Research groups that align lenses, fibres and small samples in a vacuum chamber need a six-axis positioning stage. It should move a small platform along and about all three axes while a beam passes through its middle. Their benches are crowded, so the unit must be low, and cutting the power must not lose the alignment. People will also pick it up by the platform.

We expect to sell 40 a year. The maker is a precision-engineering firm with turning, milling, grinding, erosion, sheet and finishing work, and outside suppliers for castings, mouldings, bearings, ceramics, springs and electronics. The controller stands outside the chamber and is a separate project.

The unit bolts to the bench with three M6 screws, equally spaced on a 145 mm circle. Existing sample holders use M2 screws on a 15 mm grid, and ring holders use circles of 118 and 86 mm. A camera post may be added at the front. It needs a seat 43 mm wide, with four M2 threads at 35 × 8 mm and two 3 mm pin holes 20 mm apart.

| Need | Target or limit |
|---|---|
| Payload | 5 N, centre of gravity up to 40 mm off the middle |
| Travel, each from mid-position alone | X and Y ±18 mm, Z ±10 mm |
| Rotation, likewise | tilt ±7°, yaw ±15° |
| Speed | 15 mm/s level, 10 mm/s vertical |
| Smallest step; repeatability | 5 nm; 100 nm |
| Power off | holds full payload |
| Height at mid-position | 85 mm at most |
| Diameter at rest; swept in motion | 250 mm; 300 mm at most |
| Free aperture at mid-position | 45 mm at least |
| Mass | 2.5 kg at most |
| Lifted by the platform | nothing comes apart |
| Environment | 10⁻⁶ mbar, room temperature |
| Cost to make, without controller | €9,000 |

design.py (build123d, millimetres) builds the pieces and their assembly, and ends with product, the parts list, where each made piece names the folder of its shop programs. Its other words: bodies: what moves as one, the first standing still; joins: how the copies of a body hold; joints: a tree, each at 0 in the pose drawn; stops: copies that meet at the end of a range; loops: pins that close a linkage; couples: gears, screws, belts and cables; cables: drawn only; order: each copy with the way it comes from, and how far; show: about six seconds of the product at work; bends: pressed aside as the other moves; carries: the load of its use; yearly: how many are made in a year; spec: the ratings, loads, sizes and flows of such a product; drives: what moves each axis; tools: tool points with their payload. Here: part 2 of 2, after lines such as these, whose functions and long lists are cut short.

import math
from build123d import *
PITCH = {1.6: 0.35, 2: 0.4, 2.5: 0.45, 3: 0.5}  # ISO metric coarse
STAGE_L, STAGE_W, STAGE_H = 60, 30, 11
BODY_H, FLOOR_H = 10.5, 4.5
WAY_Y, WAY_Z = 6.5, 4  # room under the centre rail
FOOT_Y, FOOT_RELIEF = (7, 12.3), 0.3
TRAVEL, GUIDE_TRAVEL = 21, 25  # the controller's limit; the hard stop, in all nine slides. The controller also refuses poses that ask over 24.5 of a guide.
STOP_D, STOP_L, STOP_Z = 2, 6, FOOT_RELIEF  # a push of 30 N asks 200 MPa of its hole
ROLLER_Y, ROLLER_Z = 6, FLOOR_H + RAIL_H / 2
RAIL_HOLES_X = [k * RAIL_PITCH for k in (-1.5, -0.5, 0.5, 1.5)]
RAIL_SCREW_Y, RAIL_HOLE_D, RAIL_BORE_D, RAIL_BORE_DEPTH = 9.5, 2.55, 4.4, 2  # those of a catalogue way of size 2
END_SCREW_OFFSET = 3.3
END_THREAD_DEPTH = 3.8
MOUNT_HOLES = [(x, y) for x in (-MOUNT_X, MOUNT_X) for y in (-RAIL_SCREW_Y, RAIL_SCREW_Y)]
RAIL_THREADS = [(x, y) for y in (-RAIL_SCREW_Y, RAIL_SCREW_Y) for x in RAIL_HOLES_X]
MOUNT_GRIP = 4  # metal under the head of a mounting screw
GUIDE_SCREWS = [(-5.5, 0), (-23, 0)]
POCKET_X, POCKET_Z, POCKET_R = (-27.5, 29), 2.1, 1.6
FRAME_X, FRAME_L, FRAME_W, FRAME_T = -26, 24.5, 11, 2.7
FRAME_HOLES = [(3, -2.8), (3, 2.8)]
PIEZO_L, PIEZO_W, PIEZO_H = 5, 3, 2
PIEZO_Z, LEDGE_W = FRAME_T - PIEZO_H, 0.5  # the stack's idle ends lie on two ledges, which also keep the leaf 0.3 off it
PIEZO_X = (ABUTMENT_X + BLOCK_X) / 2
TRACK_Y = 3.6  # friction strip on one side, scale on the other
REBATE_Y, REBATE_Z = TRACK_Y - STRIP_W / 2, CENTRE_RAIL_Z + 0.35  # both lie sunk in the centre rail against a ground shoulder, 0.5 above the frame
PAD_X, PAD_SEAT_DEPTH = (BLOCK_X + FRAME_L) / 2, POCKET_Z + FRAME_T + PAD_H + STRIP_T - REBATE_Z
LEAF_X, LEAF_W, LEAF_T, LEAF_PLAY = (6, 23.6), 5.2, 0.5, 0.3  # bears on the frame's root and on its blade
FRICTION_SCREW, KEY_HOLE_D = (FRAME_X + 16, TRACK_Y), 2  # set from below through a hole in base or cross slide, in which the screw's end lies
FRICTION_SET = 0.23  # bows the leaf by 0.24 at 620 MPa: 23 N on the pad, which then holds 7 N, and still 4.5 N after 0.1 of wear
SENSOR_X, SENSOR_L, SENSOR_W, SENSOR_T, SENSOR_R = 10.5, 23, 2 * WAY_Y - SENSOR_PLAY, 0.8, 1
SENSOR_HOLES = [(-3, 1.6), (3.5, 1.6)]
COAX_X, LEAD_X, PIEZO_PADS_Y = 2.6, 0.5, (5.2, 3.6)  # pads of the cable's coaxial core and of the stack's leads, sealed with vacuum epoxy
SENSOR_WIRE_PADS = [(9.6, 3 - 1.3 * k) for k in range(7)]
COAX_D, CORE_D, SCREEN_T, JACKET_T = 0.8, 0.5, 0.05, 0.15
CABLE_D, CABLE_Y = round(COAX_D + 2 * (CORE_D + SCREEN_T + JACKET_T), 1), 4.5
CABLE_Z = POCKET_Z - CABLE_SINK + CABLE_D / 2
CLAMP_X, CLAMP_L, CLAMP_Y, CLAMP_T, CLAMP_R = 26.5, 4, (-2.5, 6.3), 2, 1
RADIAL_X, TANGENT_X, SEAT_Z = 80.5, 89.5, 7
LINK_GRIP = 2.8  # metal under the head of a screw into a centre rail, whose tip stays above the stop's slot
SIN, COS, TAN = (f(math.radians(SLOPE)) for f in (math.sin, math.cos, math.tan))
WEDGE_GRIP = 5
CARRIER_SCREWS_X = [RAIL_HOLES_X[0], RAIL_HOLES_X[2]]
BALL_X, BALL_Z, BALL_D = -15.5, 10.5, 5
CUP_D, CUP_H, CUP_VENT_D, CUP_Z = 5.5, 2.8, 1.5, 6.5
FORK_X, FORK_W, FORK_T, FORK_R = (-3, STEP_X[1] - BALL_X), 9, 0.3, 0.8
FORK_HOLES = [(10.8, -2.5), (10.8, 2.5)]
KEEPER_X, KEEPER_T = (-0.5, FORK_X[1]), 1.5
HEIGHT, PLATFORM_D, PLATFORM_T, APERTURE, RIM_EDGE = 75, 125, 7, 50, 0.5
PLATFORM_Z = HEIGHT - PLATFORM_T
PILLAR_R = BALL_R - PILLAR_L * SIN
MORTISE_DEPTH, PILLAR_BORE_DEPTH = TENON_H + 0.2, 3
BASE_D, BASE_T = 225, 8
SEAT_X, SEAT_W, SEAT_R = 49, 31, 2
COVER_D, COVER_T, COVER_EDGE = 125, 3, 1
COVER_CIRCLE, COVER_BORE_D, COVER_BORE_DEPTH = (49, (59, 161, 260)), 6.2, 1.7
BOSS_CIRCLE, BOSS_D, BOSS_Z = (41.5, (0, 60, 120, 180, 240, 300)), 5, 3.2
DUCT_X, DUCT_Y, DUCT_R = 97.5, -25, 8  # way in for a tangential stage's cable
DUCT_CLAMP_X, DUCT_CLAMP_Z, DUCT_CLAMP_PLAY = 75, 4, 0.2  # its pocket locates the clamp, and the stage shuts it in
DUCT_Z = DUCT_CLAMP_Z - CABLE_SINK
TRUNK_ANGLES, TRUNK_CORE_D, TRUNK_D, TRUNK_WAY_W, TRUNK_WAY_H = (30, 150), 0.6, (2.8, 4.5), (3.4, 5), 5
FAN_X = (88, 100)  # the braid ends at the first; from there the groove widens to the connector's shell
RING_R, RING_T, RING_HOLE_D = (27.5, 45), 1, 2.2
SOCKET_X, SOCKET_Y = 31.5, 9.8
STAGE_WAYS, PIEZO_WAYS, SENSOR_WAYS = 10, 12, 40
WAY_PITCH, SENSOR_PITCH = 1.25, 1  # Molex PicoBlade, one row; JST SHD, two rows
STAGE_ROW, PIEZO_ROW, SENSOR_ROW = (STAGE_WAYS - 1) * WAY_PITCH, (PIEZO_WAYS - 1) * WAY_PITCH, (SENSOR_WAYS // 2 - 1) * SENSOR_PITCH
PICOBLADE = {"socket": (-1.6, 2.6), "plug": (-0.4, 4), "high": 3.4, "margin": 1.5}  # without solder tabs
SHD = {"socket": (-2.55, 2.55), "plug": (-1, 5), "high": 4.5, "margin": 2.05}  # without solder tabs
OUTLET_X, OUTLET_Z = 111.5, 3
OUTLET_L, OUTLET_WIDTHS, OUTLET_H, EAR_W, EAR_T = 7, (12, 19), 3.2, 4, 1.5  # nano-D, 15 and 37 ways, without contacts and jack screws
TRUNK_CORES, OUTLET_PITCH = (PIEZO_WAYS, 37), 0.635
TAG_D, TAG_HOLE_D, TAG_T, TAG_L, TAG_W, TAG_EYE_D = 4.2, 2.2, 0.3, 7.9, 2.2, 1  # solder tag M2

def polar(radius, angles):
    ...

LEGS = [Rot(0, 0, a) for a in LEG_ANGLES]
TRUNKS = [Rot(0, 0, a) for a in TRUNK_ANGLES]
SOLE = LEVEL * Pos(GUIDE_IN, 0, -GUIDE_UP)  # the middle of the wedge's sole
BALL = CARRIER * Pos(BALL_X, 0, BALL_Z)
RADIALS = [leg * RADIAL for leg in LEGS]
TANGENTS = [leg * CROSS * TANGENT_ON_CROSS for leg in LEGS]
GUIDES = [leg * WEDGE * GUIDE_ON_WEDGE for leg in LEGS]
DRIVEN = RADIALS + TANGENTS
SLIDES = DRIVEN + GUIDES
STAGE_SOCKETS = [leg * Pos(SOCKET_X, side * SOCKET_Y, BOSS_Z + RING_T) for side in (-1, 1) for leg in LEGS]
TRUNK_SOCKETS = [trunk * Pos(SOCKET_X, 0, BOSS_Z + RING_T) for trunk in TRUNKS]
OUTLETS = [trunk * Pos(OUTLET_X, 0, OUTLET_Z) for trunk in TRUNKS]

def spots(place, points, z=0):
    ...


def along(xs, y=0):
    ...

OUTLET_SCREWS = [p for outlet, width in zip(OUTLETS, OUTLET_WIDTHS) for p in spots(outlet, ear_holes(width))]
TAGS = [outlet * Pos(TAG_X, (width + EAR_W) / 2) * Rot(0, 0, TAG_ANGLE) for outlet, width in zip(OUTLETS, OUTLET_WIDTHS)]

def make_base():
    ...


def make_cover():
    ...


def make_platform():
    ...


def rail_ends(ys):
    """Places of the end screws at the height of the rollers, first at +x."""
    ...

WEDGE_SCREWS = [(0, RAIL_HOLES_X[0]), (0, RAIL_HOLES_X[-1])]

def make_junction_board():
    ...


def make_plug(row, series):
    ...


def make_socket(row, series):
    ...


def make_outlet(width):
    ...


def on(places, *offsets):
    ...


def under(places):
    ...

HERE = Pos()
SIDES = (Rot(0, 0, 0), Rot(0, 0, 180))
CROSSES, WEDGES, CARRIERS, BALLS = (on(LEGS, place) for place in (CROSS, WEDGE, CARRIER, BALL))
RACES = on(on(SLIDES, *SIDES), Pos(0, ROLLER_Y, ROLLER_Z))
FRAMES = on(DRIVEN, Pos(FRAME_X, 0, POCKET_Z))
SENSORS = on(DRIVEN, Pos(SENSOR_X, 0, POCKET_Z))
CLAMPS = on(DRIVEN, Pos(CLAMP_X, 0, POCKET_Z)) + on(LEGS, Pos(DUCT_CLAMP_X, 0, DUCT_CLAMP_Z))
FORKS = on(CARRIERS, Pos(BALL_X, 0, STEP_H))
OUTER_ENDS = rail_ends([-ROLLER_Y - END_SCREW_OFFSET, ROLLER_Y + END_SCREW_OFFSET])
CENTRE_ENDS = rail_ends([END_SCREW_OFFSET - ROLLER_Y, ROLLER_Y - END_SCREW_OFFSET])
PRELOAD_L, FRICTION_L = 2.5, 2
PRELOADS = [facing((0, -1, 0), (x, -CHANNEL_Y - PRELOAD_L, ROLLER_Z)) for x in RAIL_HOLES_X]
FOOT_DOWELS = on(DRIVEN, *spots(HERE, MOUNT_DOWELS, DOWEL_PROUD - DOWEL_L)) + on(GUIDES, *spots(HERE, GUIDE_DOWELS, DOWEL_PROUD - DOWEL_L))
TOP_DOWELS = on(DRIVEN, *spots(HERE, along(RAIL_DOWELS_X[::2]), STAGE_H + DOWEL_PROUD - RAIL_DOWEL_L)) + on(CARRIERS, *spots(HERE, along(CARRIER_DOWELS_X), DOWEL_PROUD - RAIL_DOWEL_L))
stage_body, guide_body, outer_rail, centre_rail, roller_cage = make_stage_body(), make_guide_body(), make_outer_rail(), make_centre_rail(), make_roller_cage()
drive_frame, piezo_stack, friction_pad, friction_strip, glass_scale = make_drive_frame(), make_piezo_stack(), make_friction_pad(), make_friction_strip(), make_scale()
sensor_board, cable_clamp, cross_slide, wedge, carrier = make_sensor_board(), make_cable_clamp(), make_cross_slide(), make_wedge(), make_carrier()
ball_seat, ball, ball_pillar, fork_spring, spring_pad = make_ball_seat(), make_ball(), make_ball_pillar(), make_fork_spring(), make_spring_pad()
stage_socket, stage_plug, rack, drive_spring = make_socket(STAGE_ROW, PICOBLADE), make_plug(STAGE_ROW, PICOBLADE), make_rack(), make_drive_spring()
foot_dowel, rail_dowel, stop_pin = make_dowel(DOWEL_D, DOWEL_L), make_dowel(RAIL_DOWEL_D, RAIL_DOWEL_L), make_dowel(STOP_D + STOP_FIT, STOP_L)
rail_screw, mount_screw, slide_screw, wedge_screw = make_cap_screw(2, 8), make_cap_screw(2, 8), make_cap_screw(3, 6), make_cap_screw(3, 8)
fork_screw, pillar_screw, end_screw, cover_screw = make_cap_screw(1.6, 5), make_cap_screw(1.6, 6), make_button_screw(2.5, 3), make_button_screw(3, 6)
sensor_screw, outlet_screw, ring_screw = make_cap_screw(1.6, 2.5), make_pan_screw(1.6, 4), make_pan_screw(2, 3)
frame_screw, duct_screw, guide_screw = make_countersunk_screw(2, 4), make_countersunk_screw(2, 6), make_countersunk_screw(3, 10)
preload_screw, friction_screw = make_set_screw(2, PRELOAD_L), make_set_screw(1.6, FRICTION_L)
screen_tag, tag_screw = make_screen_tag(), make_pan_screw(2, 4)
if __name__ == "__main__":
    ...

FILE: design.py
    assembly = Compound(children=[
        Pos(0, 0, 0) * make_base(),  # Base-1
        Pos(0, 0, BASE_T) * make_cover(),  # Cover-1
        Pos(0, 0, PLATFORM_Z) * make_platform(),  # Platform-1
        *[p * stage_body for p in DRIVEN],  # Stage body
        *[p * guide_body for p in GUIDES],  # Guide body
        *[p * outer_rail for p in on(SLIDES, *SIDES)],  # Outer rail
        *[p * centre_rail for p in SLIDES],  # Centre rail
        *[p * roller_cage for p in RACES],  # Roller cage
        *[p * rack for p in on(RACES, SIDES[1])],  # Centre rack
        *[p * drive_frame for p in FRAMES],  # Drive frame
        *[p * piezo_stack for p in on(FRAMES, Pos(PIEZO_X, TRACK_Y, PIEZO_Z))],  # Piezo stack
        *[p * drive_spring for p in on(FRAMES, Pos(0, TRACK_Y, FRICTION_SET - LEAF_T))],  # Drive spring
        *[p * friction_pad for p in on(FRAMES, Pos(PAD_X, TRACK_Y, FRAME_T - PAD_SEAT_DEPTH))],  # Friction pad
        *[p * friction_strip for p in on(DRIVEN, Pos(0, TRACK_Y, REBATE_Z))],  # Friction strip
        *[p * glass_scale for p in on(DRIVEN, Pos(0, -TRACK_Y, REBATE_Z))],  # Scale
        *[p * sensor_board for p in SENSORS],  # Sensor board
        *[p * cable_clamp for p in CLAMPS],  # Cable clamp
        *[p * cross_slide for p in CROSSES],  # Cross slide
        *[p * wedge for p in WEDGES],  # Wedge
        *[p * carrier for p in CARRIERS],  # Carrier
        *[p * ball_seat for p in on(CARRIERS, Pos(BALL_X, 0, CUP_Z))],  # Ball seat
        *[p * ball for p in BALLS],  # Ball
        *[p * ball_pillar for p in BALLS],  # Ball pillar
        *[p * fork_spring for p in FORKS],  # Fork spring
        *[p * spring_pad for p in on(FORKS, Pos(0, 0, FORK_T))],  # Spring pad
        Pos(0, 0, BOSS_Z) * make_junction_board(),  # Junction board-1
        *[p * stage_socket for p in STAGE_SOCKETS],  # Stage socket
        *[p * stage_plug for p in STAGE_SOCKETS],  # Stage plug
        TRUNK_SOCKETS[0] * make_socket(PIEZO_ROW, PICOBLADE),  # Piezo trunk socket-1
        TRUNK_SOCKETS[0] * make_plug(PIEZO_ROW, PICOBLADE),  # Piezo trunk plug-1
        TRUNK_SOCKETS[1] * make_socket(SENSOR_ROW, SHD),  # Sensor trunk socket-1
        TRUNK_SOCKETS[1] * make_plug(SENSOR_ROW, SHD),  # Sensor trunk plug-1
        OUTLETS[0] * make_outlet(OUTLET_WIDTHS[0]),  # Piezo inlet-1
        OUTLETS[1] * make_outlet(OUTLET_WIDTHS[1]),  # Sensor socket-1
        *[p * screen_tag for p in under(TAGS)],  # Screen tag
        *[p * foot_dowel for p in FOOT_DOWELS],  # Foot dowel
        *[p * rail_dowel for p in TOP_DOWELS],  # Rail dowel
        *[p * stop_pin for p in on(SLIDES, Pos(0, 0, STOP_Z))],  # Stop pin
        *[p * rail_screw for p in on(SLIDES, *spots(HERE, RAIL_THREADS, BODY_H - RAIL_BORE_DEPTH))],  # Rail screw
        *[p * end_screw for p in on(SLIDES, *OUTER_ENDS)],  # Outer end screw
        *[p * end_screw for p in on(SLIDES, *CENTRE_ENDS)],  # Centre end screw
        *[p * preload_screw for p in on(SLIDES, *PRELOADS)],  # Preload screw
        *[p * friction_screw for p in under(on(DRIVEN, Pos(*FRICTION_SCREW, POCKET_Z - LEAF_T + FRICTION_SET - FRICTION_L)))],  # Friction screw
        *[p * frame_screw for p in under(on(FRAMES, *spots(HERE, FRAME_HOLES, FOOT_RELIEF - POCKET_Z)))],  # Frame screw
        *[p * frame_screw for p in under(on(DRIVEN, Pos(CLAMP_X, 0, FOOT_RELIEF)))],  # Clamp screw
        *[p * duct_screw for p in under(on(LEGS, Pos(DUCT_CLAMP_X, 0)))],  # Duct screw
        *[p * sensor_screw for p in on(SENSORS, *spots(HERE, SENSOR_HOLES, SENSOR_T))],  # Sensor screw
        *[p * mount_screw for p in under(on(DRIVEN, *spots(HERE, MOUNT_HOLES, -MOUNT_GRIP)))],  # Mounting screw
        *[p * guide_screw for p in on(GUIDES, *spots(HERE, GUIDE_SCREWS, WAY_Z))],  # Guide screw
        *[p * slide_screw for p in on(CROSSES, *spots(HERE, along(RAIL_HOLES_X), LINK_GRIP))],  # Slide screw
        *[p * wedge_screw for p in on(WEDGES, *spots(SOLE, WEDGE_SCREWS, WEDGE_GRIP))],  # Wedge screw
        *[p * slide_screw for p in on(CARRIERS, *spots(HERE, along(CARRIER_SCREWS_X), LINK_GRIP))],  # Carrier screw
        *[p * fork_screw for p in on(FORKS, *spots(HERE, FORK_HOLES, FORK_T + KEEPER_T))],  # Fork screw
        *[p * pillar_screw for p in on(LEGS, Pos(PILLAR_R, 0, HEIGHT - PILLAR_BORE_DEPTH))],  # Pillar screw
        *[p * ring_screw for p in spots(HERE, polar(*BOSS_CIRCLE), BOSS_Z + RING_T)],  # Board screw
        *[p * outlet_screw for p in under(on(OUTLET_SCREWS, Pos(0, 0, -EAR_T)))],  # Socket screw
        *[p * tag_screw for p in under(on(TAGS, Pos(0, 0, -TAG_T)))],  # Tag screw
        *[p * cover_screw for p in spots(HERE, polar(*COVER_CIRCLE), BASE_T + COVER_T - COVER_BORE_DEPTH)],  # Cover screw
    ])


def copies(name, k, each=1):
    """The k-th set of copies of a piece, counted from 0."""
    return [f"{name}-{k * each + i + 1}" for i in range(each)]


def copy(name, k):
    return copies(name, k)[0]


def point(place, x=0, y=0, z=0):
    return [round(v, 4) for v in (place * Pos(x, y, z)).position]


def way(place, x=0, y=0, z=0):
    return [round(v, 6) for v in ((place * Pos(x, y, z)).position - place.position).normalized()]


def put(names, place=HERE, direction=(0, 0, 1), travel=20):
    return {"put": names, "from": way(place, *direction), "travel": travel}


UP, DOWN, AHEAD, BACK = (0, 0, 1), (0, 0, -1), (1, 0, 0), (-1, 0, 0)

# Slides 0 to 2 are the radial stages, 3 to 5 the tangential ones, 6 to 8 the free guides.
JOINT = [f"{kind} {n}" for kind in ("radial", "tangential", "guide") for n in (1, 2, 3)]
MOVES = [f"{kind} {n}" for kind in ("slide", "wedge", "carrier") for n in (1, 2, 3)]
STANDS_ON = ["base"] * 3 + MOVES[:6]
DRIVE_SET = {"Stage body": 1, "Drive frame": 1, "Drive spring": 1, "Piezo stack": 1, "Friction pad": 1, "Sensor board": 1, "Cable clamp": 1,
             "Friction screw": 1, "Frame screw": 2, "Clamp screw": 1, "Sensor screw": 2, "Mounting screw": 4}
RAIL_SET = {"Outer rail": 2, "Rail screw": 8, "Outer end screw": 4, "Preload screw": 4, "Foot dowel": 2, "Stop pin": 1}
RUNNER_SET = {"Centre rail": 1, "Centre rack": 2, "Centre end screw": 4, "Rail dowel": 2}
LINK_SETS = [{"Cross slide": 1, "Slide screw": 4}, {"Wedge": 1, "Wedge screw": 2, "Guide body": 1, "Guide screw": 2},
             {"Carrier": 1, "Carrier screw": 2, "Ball seat": 1, "Spring pad": 1, "Fork spring": 1, "Fork screw": 2}]


def kit(counts, k):
    return [name for piece, each in counts.items() for name in copies(piece, k, each)]


bodies = {"base": ["Base-1"], **{name: [] for name in MOVES}}
joints, couples, stops, joins = [], [], [], []
for k, slide in enumerate(SLIDES):
    driven = k < len(DRIVEN)
    bodies[STANDS_ON[k]] += kit(RAIL_SET, k) + (kit(DRIVE_SET, k) if driven else [])
    bodies[MOVES[k]] += kit(RUNNER_SET, k) + kit(LINK_SETS[k // 3], k % 3) + (kit({"Friction strip": 1, "Scale": 1}, k) if driven else [])
    reach = TRAVEL if driven else GUIDE_TRAVEL
    joints.append({"name": JOINT[k], "type": "slide", "on": STANDS_ON[k], "moves": MOVES[k], "at": point(slide, z=ROLLER_Z), "axis": way(slide, -1), "range": [-reach, reach]})
    for side, j in ((1, 2 * k), (-1, 2 * k + 1)):
        cage = copy("Roller cage", j)
        name = cage.lower().replace("-", " ")
        bodies[name] = [cage]
        joints.append({"name": name, "type": "slide", "on": STANDS_ON[k], "moves": name, "at": point(slide, 0, side * ROLLER_Y, ROLLER_Z), "axis": way(slide, -1), "range": [-reach / 2, reach / 2]})
        couples.append({"follows": name, "drive": JOINT[k], "ratio": 0.5, "between": [cage, copy("Centre rack", j)], "unit": True})
        joins.append([copy("Centre rack", j), copy("Centre rail", k), "glue"])
    if not driven:
        stops += [{"joint": JOINT[k], "at": at, "between": [copy("Centre rail", k), copy("Stop pin", k)]} for at in (reach, -reach)]
    below = "Base-1" if k < 3 else copy("Cross slide", k - 3) if driven else copy("Wedge", k - 6)
    # The dowels are m6 in H7 holes below, and lie shut in at both ends
    joins += [[pin, below, "press"] for pin in copies("Foot dowel", k, 2)]
    joins += [[pin, copy("Centre rail", k), "press"] for pin in copies("Rail dowel", k, 2)]
    joins.append([copy("Stop pin", k), copy("Stage body", k) if driven else copy("Guide body", k - 6), "press"])
    if driven:
        joins += [[copy(part, k), copy("Drive frame", k), "glue"] for part in ("Piezo stack", "Friction pad")]
        joins += [[copy(part, k), copy("Centre rail", k), "glue"] for part in ("Friction strip", "Scale")]
bodies["platform"] = ["Platform-1"] + kit({"Ball": 3, "Ball pillar": 3, "Pillar screw": 3}, 0)
# The balls could tilt 20 degrees toward the rim and 25 sideways, and turn freely; the range is what the platform's full roll, pitch and yaw ask of them
joints.append({"name": "ball", "type": "ball", "on": "carrier 1", "moves": "platform", "at": point(BALLS[0]), "axis": way(BALLS[0], *UP), "range": {"tilt": [-14, 14], "lean": [-14, 14], "turn": [-20, 20]}})
joins += [[copy(a, n), copy(b, n), "glue"] for a, b in (("Ball", "Ball pillar"), ("Ball seat", "Carrier")) for n in range(3)]
CONNECTORS = [(copy("Stage socket", k), copy("Stage plug", k), p) for k, p in enumerate(STAGE_SOCKETS)]
CONNECTORS += [(f"{kind} trunk socket-1", f"{kind} trunk plug-1", p) for kind, p in zip(("Piezo", "Sensor"), TRUNK_SOCKETS)]
for socket, plug, _ in CONNECTORS:
    joins += [[socket, "Junction board-1", "solder"], [plug, socket, "press"]]  # a friction lock that a hand undoes


def rail_groups(k):
    """The bare centre rail takes its dowels, friction strip and scale, and its racks from the setting gauge. Cages and outer rails then close on it from the sides, in a jig
    that holds the rails' ends flush and the cages in the middle: each pinion drops into both racks at mid-travel, and nothing is pushed along."""
    pair, slide = (2 * k, 2 * k + 1), SLIDES[k]
    strips = [put(kit({"Friction strip": 1, "Scale": 1}, k), slide, DOWN)] if k < len(DRIVEN) else []
    sideways = lambda piece: [put(copies(piece, j), RACES[j], (0, 1, 0), 5) for j in pair]
    return [{"group": f"ways {k + 1}", "steps": [
        {"put": copies("Centre rail", k)}, put(copies("Rail dowel", k, 2), slide), *sideways("Centre rack"), *strips, *sideways("Roller cage"), *sideways("Outer rail")]}]


def rail_steps(k):
    """The ways are let down into a body as one pack, over its stop pin, pinched by pins in the outer rails' holes. The set screws take out the play."""
    slide = SLIDES[k]
    ends = [a + b for a, b in zip((copies("Outer end screw", 2 * k + e, 2) for e in (0, 1)), (copies("Centre end screw", 2 * k + e, 2) for e in (0, 1)))]
    return [put([f"@ways {k + 1}"], slide), put(copies("Rail screw", k, 8), slide), put(ends[0], slide, AHEAD, 10), put(ends[1], slide, BACK, 10),
            put(copies("Preload screw", k, 4), slide, (0, -1, 0), 10)]


def stage_groups(k):
    slide, one = SLIDES[k], lambda piece: copies(piece, k)
    return [{"group": f"drive {k + 1}", "steps": [{"put": one("Drive frame")}, put(one("Piezo stack"), slide), put(one("Friction pad"), slide)]},
            *rail_groups(k),
            {"group": f"stage {k + 1}", "steps": [
                {"put": one("Stage body")}, put(one("Stop pin"), slide), put(one("Drive spring"), slide), put([f"@drive {k + 1}"], slide), put(copies("Frame screw", k, 2), slide, DOWN),
                put(one("Sensor board"), slide), put(copies("Sensor screw", k, 2), slide), put(one("Cable clamp"), slide), put(one("Clamp screw"), slide, DOWN),
                *rail_steps(k), put(one("Friction screw"), slide, DOWN)]}]


def leg_groups(n):
    guide, one = GUIDES[n], lambda piece: copies(piece, n)
    return [*stage_groups(n), *stage_groups(n + 3),
            {"group": f"cross {n + 1}", "steps": [{"put": one("Cross slide")}, put(copies("Foot dowel", n + 3, 2))]},
            {"group": f"stack {n + 1}", "steps": [
                {"put": [f"@stage {n + 1}"]}, put([f"@cross {n + 1}"]), put(copies("Slide screw", n, 4)),
                put([f"@stage {n + 4}"]), put(copies("Mounting screw", n + 3, 4), HERE, DOWN)]},
            *rail_groups(n + 6),
            {"group": f"pillar {n + 1}", "steps": [{"put": one("Ball pillar")}, put(one("Ball"), guide, DOWN)]},
            {"group": f"guide body {n + 1}", "steps": [{"put": one("Guide body")}, put(copies("Stop pin", n + 6), guide)]},
            {"group": f"ramp {n + 1}", "steps": [
                {"put": one("Wedge")}, put(copies("Foot dowel", n + 6, 2), guide), put([f"@guide body {n + 1}"], guide), put(copies("Guide screw", n, 2), guide),
                *rail_steps(n + 6), put(one("Carrier"), guide), put(copies("Carrier screw", n, 2), guide), put(one("Ball seat"), guide),
                put([f"@pillar {n + 1}"], guide), put(one("Fork spring"), guide, BACK), put(one("Spring pad"), guide, BACK), put(copies("Fork screw", n, 2), guide)]}]


order = [
    *[group for n in range(3) for group in leg_groups(n)],
    {"group": "junction", "steps": [{"put": ["Junction board-1"]}, put([socket for socket, _, _ in CONNECTORS])]},
    {"put": ["Base-1"]}, put(copies("Foot dowel", 0, 6)), put(["@junction"]), put(copies("Board screw", 0, 6)),
    put(["Piezo inlet-1", "Sensor socket-1"], HERE, DOWN), put(copies("Socket screw", 0, 4), HERE, DOWN),
    put(copies("Screen tag", 0, 2), HERE, DOWN), put(copies("Tag screw", 0, 2), HERE, DOWN),
    # A stack stands beside its seat while its upper cable is laid in the duct and the clamp is dropped on it; all is then screwed from below.
    *[step for n in range(3) for step in (put(copies("Cable clamp", len(DRIVEN) + n)), put([f"@stack {n + 1}"]),
                                          put(copies("Mounting screw", n, 4), HERE, DOWN), put(copies("Duct screw", n), HERE, DOWN))],
    *[{"put": [plug], "path": [[4 * v for v in way(p, *AHEAD)], [0, 0, 20]]} for _, plug, p in CONNECTORS],
    put(["Cover-1"], travel=40), put(copies("Cover screw", 0, 3)),
    # Each ramp comes with its guide pinned at mid-travel, and its pillar set upright, where the fork's friction keeps it.
    *[step for n in range(3) for step in (put([f"@ramp {n + 1}"], travel=30), put(copies("Wedge screw", n, 2), travel=30))],
    # The platform lies on a mandrel in the two apertures, clear of the tenons. Leg by leg, one arm takes the pillar by its flats and the other
    # starts its screw; then the mandrel is lowered, the screws draw the tenons home, and the three lock pins are pulled.
    put(["Platform-1"]), *[put(copies("Pillar screw", n)) for n in range(3)],
]


def pose(x=0, y=0, z=0, roll=0, pitch=0, yaw=0):
    """The six stages' positions that put the middle of the platform's top face there."""
    moved, values = Pos(x, y, HEIGHT + z) * Rot(roll, pitch, yaw) * Pos(0, 0, -HEIGHT), {}
    for n, leg in enumerate(LEGS):
        out, across, up = (leg.inverse() * moved * leg * BALL).position - BALL.position
        values[JOINT[n]], values[JOINT[n + 3]] = round(out - up / TAN, 2), round(across, 2)
    return values


def route(body, place, *stations):
    return [[body, point(place, *at), way(place, *heading)] for at, heading in stations]


def jog(start, end, heading=BACK):
    """Stations of an S of two equal arcs, which sets out and arrives with the same heading."""
    a, b, along_it = Vector(start), Vector(end), Vector(heading)
    chord = (b - a).normalized()
    return [(start, heading), (tuple((a + b) / 2), tuple(chord * 2 * chord.dot(along_it) - along_it)), (end, heading)]


def fan(place, d, bundle_d, bundle_end, ways, heading=BACK):
    """The cores of a bundle, from where its jacket ends to a connector's ways."""
    (x, y, z), ys, middle = bundle_end, [p[1] for p in ways], sum(p[2] for p in ways) / len(ways)
    spread = (bundle_d / 2 - d) / (max(ys) - min(ys)) * 2
    return [cable(d, route("base", place, *jog((x, y + (p[1] - sum(ys) / len(ys)) * spread, z + (p[2] - middle) / 2), p, heading))) for p in ways]


def field(x, y, z, count, pitch, rows_apart=0):
    """Where a connector's wires leave it; those of two rows come by turns."""
    return [(x, y + (k - (count - 1) / 2) * pitch, z + (k % 2 - 0.5) * rows_apart) for k in range(count)]


def cable(d, *routes, finish="white plastic"):
    return {"d": d, "finish": finish, "through": [station for stations in routes for station in stations]}


# Supply rails, all from the controller in its own case:
#   six piezo amplifiers, sawtooth of 0 to 100 V to 18 kHz, each limited to 1 A; 5 V, 0.15 A for the six read heads.
#   The connectors' shells and the trunks' braids, by their tags, are screwed to the bare base, which the controller's cables earth through their shields.
# Stage cable: a coaxial core for the piezo, whose braid is its return, and round it 5 V, ground, SIN+/-, COS+/- and REF, the pairs side by side, in one screen.
#   At the plug the coaxial braid's pigtail (AWG 30 in all) and the screen's drain wire are sleeved to 0.6 and crimped like the cores.
# Piezo of stage n: amplifier n > piezo inlet > piezo trunk (12 cores) > junction board > stage plug (ways 1, 2) > coaxial core > sensor board > two leads.
# Read head of stage n: 5 V and encoder input n > sensor socket > sensor trunk (37 cores, screened) > junction board > stage plug (way 3 the screen, 4 to 10) > sensor board.
# After power-up each stage moves 2 mm, past two of its scale's distance-coded reference marks, and REF gives the controller its absolute position.
# There is no brake, fan or stop button: the controller's stop cuts the amplifiers, and the friction pads hold the pose.
JACKET_X, LEAD_D, LEAD_Y = CLAMP_X - CLAMP_L / 2, 0.3, 6  # the stack's own leads
BOARD_Z, RING_Z = POCKET_Z + SENSOR_T, BOSS_Z + RING_T
PLUG_X, PLUG_Z = SOCKET_X + PICOBLADE["plug"][1], RING_Z + PICOBLADE["high"] / 2
LOOP_Y, LOOP_R = -42, 7.6
LYING_Z, DUCT_CABLE_Z, TRUNK_Z, CONTACT_Z = BASE_T + CABLE_D / 2 + 0.3, DUCT_Z + CABLE_D / 2, TRUNK_WAY_H / 2, OUTLET_Z - EAR_T + OUTLET_H / 2
JACKET_ENDS, BRAID_END, RISE_X = ((42, -CABLE_Y, 6.7), (43.5, CABLE_Y, 6)), (51, 0, 4.8), 62.5  # in the well, where the cores begin to fan out
PLUG_FIELDS = [field(PLUG_X, 0, PLUG_Z, PIEZO_WAYS, WAY_PITCH), field(SOCKET_X + SHD["plug"][1], 0, RING_Z + SHD["high"] / 2, SENSOR_WAYS, SENSOR_PITCH / 2, 1.5)]
cables = []
for k, stage in enumerate(DRIVEN):
    for j, (x, y) in enumerate(SENSOR_WIRE_PADS):
        cables.append(cable(CORE_D, route(STANDS_ON[k], stage, *jog((JACKET_X, CABLE_Y - 0.1 * j, CABLE_Z + (COAX_D + CORE_D) / 2), (SENSOR_X + x, y, BOARD_Z + 0.8 * CORE_D)))))
    coax_y, coax_z = PIEZO_PADS_Y[0], BOARD_Z + COAX_D / 2
    cables.append(cable(COAX_D, route(STANDS_ON[k], stage, ((JACKET_X, CABLE_Y, CABLE_Z), BACK), ((SENSOR_X + SENSOR_L / 2, CABLE_Y + 0.15, coax_z + 0.1), (-1, 0.12, 0.85)),
                                      ((SENSOR_X + SENSOR_L / 2 - 2.5, coax_y - 0.2, coax_z + 1.1), (-1, 0.1, 0)), ((SENSOR_X, coax_y, coax_z), BACK), ((COAX_X, coax_y, coax_z), BACK))))
    for j, y in enumerate(PIEZO_PADS_Y):
        start, z = FRAME_X + PIEZO_X + 1 - 2 * j, BOARD_Z + LEAD_D / 2 + 0.5 * j
        cables.append(cable(LEAD_D, route(STANDS_ON[k], stage, ((start, TRACK_Y + PIEZO_W / 2, z), (1, 1, 0)), ((start + 2.2, LEAD_Y, z), AHEAD), ((FRAME_X + FRAME_L, LEAD_Y, z), AHEAD),
                                          ((LEAD_X, y, BOARD_Z + LEAD_D / 2), (1, -0.5 - 2 * j, 0))), finish=("red plastic", "black plastic")[j]))
for n, leg in enumerate(LEGS):
    leaving = [((JACKET_X, CABLE_Y, CABLE_Z), AHEAD), ((STAGE_L / 2, CABLE_Y, CABLE_Z), AHEAD)]
    cables.append(cable(CABLE_D, route("base", RADIALS[n], leaving[0]), route("base", leg, *jog((RADIAL_X - STAGE_L / 2, -CABLE_Y, SEAT_Z + CABLE_Z), JACKET_ENDS[0]))))
    cables.append(cable(CABLE_D, route(MOVES[n], TANGENTS[n], *leaving, ((-LOOP_Y, CABLE_Y, CABLE_Z - 0.7), (1, 0, -0.1)), ((LOOP_R - LOOP_Y, CABLE_Y + 1, CABLE_Z - 0.7 - LOOP_R), (0, 0.15, -1))),
                        route("base", leg, ((DUCT_X - 0.5, LOOP_Y, LYING_Z + 1), (0.1, 1, -0.1)), ((DUCT_X, DUCT_Y - 2, LYING_Z), (0, 1, -0.1)),
                              ((DUCT_X, CABLE_Y - DUCT_R - 5, DUCT_CABLE_Z), (0, 1, 0)), ((DUCT_X, CABLE_Y - DUCT_R, DUCT_CABLE_Z), (0, 1, 0)),
                              ((DUCT_X - DUCT_R, CABLE_Y, DUCT_CABLE_Z), BACK), *jog((SEAT_X + DUCT_R, CABLE_Y, DUCT_CABLE_Z), JACKET_ENDS[1]))))
    for side, end in zip((-1, 1), JACKET_ENDS):
        cables += fan(leg, CORE_D, CABLE_D, end, field(PLUG_X, side * SOCKET_Y, PLUG_Z, STAGE_WAYS, WAY_PITCH))
for trunk, d, plug, tag, cores in zip(TRUNKS, TRUNK_D, PLUG_FIELDS, TAGS, TRUNK_CORES):
    outer_end = (FAN_X[0], 0, TRUNK_Z)
    cables.append(cable(d, route("base", trunk, (outer_end, BACK), *jog((RISE_X, 0, TRUNK_Z), BRAID_END))))
    cables += fan(trunk, TRUNK_CORE_D, d, BRAID_END, plug)
    cables += fan(trunk, TRUNK_CORE_D, d, outer_end, field(OUTLET_X - OUTLET_L, 0, CONTACT_Z, cores, OUTLET_PITCH / 2, 1), AHEAD)
    cables.append(cable(TRUNK_CORE_D, route("base", trunk, ((FAN_X[0], d / 2 - TRUNK_CORE_D, TRUNK_Z - TRUNK_CORE_D), (1, 1, 0))),
                        route("base", tag, ((TAG_L, 0, -TAG_T - TRUNK_CORE_D / 2), (-1, -1, 0))), finish="tinned"))

SATIN, STEEL = "aluminium", "stainless steel"
CAGE_SET = "anti-creep cage set: crossed-roller cage 33 long in stainless steel, 8 rollers of 2 mm, with rack and pinion of module 0.12"
END_THREADS = [{"male": False, "d": 2.5, "pitch": PITCH[2.5], "from": point(end), "to": point(end, z=-END_THREAD_DEPTH)} for end in rail_ends([ROLLER_Y + END_SCREW_OFFSET])]


def made(name, material, finish, **more):
    return {name: {"folder": name.lower().replace(" ", "_"), "material": material, "finish": finish, **more}}


def bought(what, *names, **more):
    return {name: {"bought": what, "finish": STEEL, **more} for name in names}


product = {
    "name": "Six-axis piezo parallel positioner",
    "yearly": 40,
    "pieces": {
        **made("Base", "aluminium 6061-T6", SATIN), **made("Cover", "aluminium 6061-T6", SATIN), **made("Platform", "aluminium 6061-T6", SATIN),
        **made("Stage body", "aluminium 7075-T6", SATIN), **made("Guide body", "aluminium 7075-T6", SATIN), **made("Cross slide", "aluminium 7075-T6", SATIN),
        **made("Wedge", "aluminium 7075-T6", SATIN), **made("Carrier", "aluminium 7075-T6", SATIN), **made("Cable clamp", "aluminium 6061-T6", SATIN),
        **made("Centre rail", "stainless steel 420", STEEL),
        **made("Drive frame", "phosphor bronze", "bronze"),
        **made("Drive spring", "stainless spring steel 301", STEEL, flexible=True),  # drawn flat on its screw's tip, and into the frame by as much as it is bowed
        **made("Ball pillar", "stainless steel 303", "blackened steel"), **made("Ball seat", "phosphor bronze", "bronze"),
        **made("Fork spring", "stainless spring steel 301", STEEL, flexible=True),  # drawn flat; the ball lifts it 0.35, for 5 N
        **made("Spring pad", "phosphor bronze", "bronze"),
        **made("Sensor board", "FR4", "green plastic"), **made("Junction board", "FR4", "green plastic"),  # FR4 in place of polyimide
        **bought("anti-creep crossed-roller way, size 2, 60 long, hardened and ground stainless steel, with its toothed insert", "Outer rail", material="stainless steel", grams=13, threads=END_THREADS),
        **bought(CAGE_SET, "Roller cage", material="stainless steel", grams=1.2), **bought(CAGE_SET, "Centre rack", material="steel", grams=0.03),
        **bought("multilayer piezo stack actuator 2 x 3 x 5, ends ground to 0.01, 100 V, 90 nF, 3 microns, coated, with insulated leads", "Piezo stack", finish="#2f6b4a plastic", material="ceramic", grams=0.25),
        **bought("lapped alumina disc 2 x 1", "Friction pad", finish="#efe8d8 plastic", material="ceramic", grams=0.012),
        **bought("lapped zirconia strip 59 x 3 x 0.25", "Friction strip", finish="white plastic", material="ceramic", grams=0.27),
        **bought("reflective glass encoder scale 59 x 3 x 0.25, 20 micron pitch, with a track of distance-coded reference marks", "Scale", finish="chrome", material="glass", grams=0.11),
        **bought("drilled silicon nitride ball 5, grade 5", "Ball", finish="#26221f plastic", material="ceramic", grams=0.2),
        **bought("Molex PicoBlade header 53261, 10 ways, 125 V 1 A", "Stage socket", finish="#e8e0c8 plastic", grams=0.25),
        **bought("Molex PicoBlade plug 51021, 10 ways, with crimp terminals 50058 for AWG 32 to 28, 125 V 1 A", "Stage plug", finish="white plastic", grams=0.17),
        **bought("Molex PicoBlade header 53261, 12 ways, 125 V 1 A", "Piezo trunk socket", finish="#e8e0c8 plastic", grams=0.3),
        **bought("Molex PicoBlade plug 51021, 12 ways, with crimp terminals 50058 for AWG 32 to 28, 125 V 1 A", "Piezo trunk plug", finish="white plastic", grams=0.2),
        **bought("JST SHD side-entry header SM40B-SRDS-G-TF, 2 x 20 ways, 50 V 1 A", "Sensor trunk socket", finish="#e8e0c8 plastic", grams=0.7),
        **bought("JST SHD plug SHDR-40V-S-B, 2 x 20 ways, with crimp contacts for AWG 32 to 28, 50 V 1 A", "Sensor trunk plug", finish="white plastic", grams=0.4),

        **bought("nano-D connector MIL-DTL-32139, 15 pins, 12 of them with potted leads of AWG 30, 250 V 1 A", "Piezo inlet", grams=1),  # pins here and sockets there, so that 100 V cannot reach the read heads
        **bought("nano-D connector MIL-DTL-32139, 37 sockets, with potted leads of AWG 30, 250 V 1 A", "Sensor socket", grams=1.6),
        **bought("solder tag M2, straight", "Screen tag", material="brass, tinned", finish="tinned", grams=0.06),
        **bought("ISO2338 2x6", "Foot dowel"), **bought("ISO2338 3x6", "Rail dowel"),
        **bought("hardened and ground oversize dowel pin 2.02 x 6, stainless steel 440C", "Stop pin", material="hardened stainless steel", grams=0.15),
        **bought("ISO4762 M1.6x5", "Fork screw"), **bought("ISO4762 M1.6x6", "Pillar screw"), **bought("ISO4762 M2x8", "Rail screw", "Mounting screw"),
        **bought("ISO4762 M3x6", "Slide screw", "Carrier screw"), **bought("ISO4762 M3x8", "Wedge screw"),
        **bought("ISO7380 M2.5x3", "Outer end screw", "Centre end screw"), **bought("ISO7380 M3x6", "Cover screw"),
        **bought("ISO4762 M1.6x2.5", "Sensor screw"), **bought("ISO7045 M1.6x4", "Socket screw"), **bought("ISO7045 M2x4", "Tag screw"), **bought("ISO7045 M2x3", "Board screw"),
        **bought("ISO10642 M2x4", "Frame screw", "Clamp screw"), **bought("ISO10642 M2x6", "Duct screw"), **bought("ISO10642 M3x10", "Guide screw"),
        **bought("ISO4026 M2x2.5", "Preload screw"), **bought("ISO4026 M1.6x2", "Friction screw"),  # locked with vacuum-grade compound once set
    },
    "bodies": bodies,
    "joins": joins,
    "joints": joints,
    "loops": [{"between": [MOVES[6 + n], "platform"], "type": "ball", "at": point(BALLS[n]), "axis": way(BALLS[n], *UP)} for n in (1, 2)],
    "couples": couples,
    "stops": stops,
    "bends": [[copy("Fork spring", n), copy("Ball", n)] for n in range(3)],
    "drives": [{"joint": JOINT[k], "by": [copy("Piezo stack", k), copy("Friction strip", k)], "rated": 3.5, "peak": 5, "speed": 20} for k in range(len(DRIVEN))],
    "tools": [{"on": "Platform-1", "at": [0, 0, HEIGHT], "payload_kg": 0.5}],
    "carries": [{"on": ["Platform-1"], "newtons": 5}],
    "cables": cables,
    "order": order,
    "show": [{"move": move, "seconds": seconds} for move, seconds in (
        (pose(z=11), 1), (pose(z=-6), 1.5), (pose(x=14), 1), (pose(y=14), 1), (pose(roll=7), 1), (pose(pitch=7), 1), (pose(yaw=14), 1), (pose(), 1))],
    "spec": {"size": [BASE_D, BASE_D, HEIGHT], "grams": 2000},
}
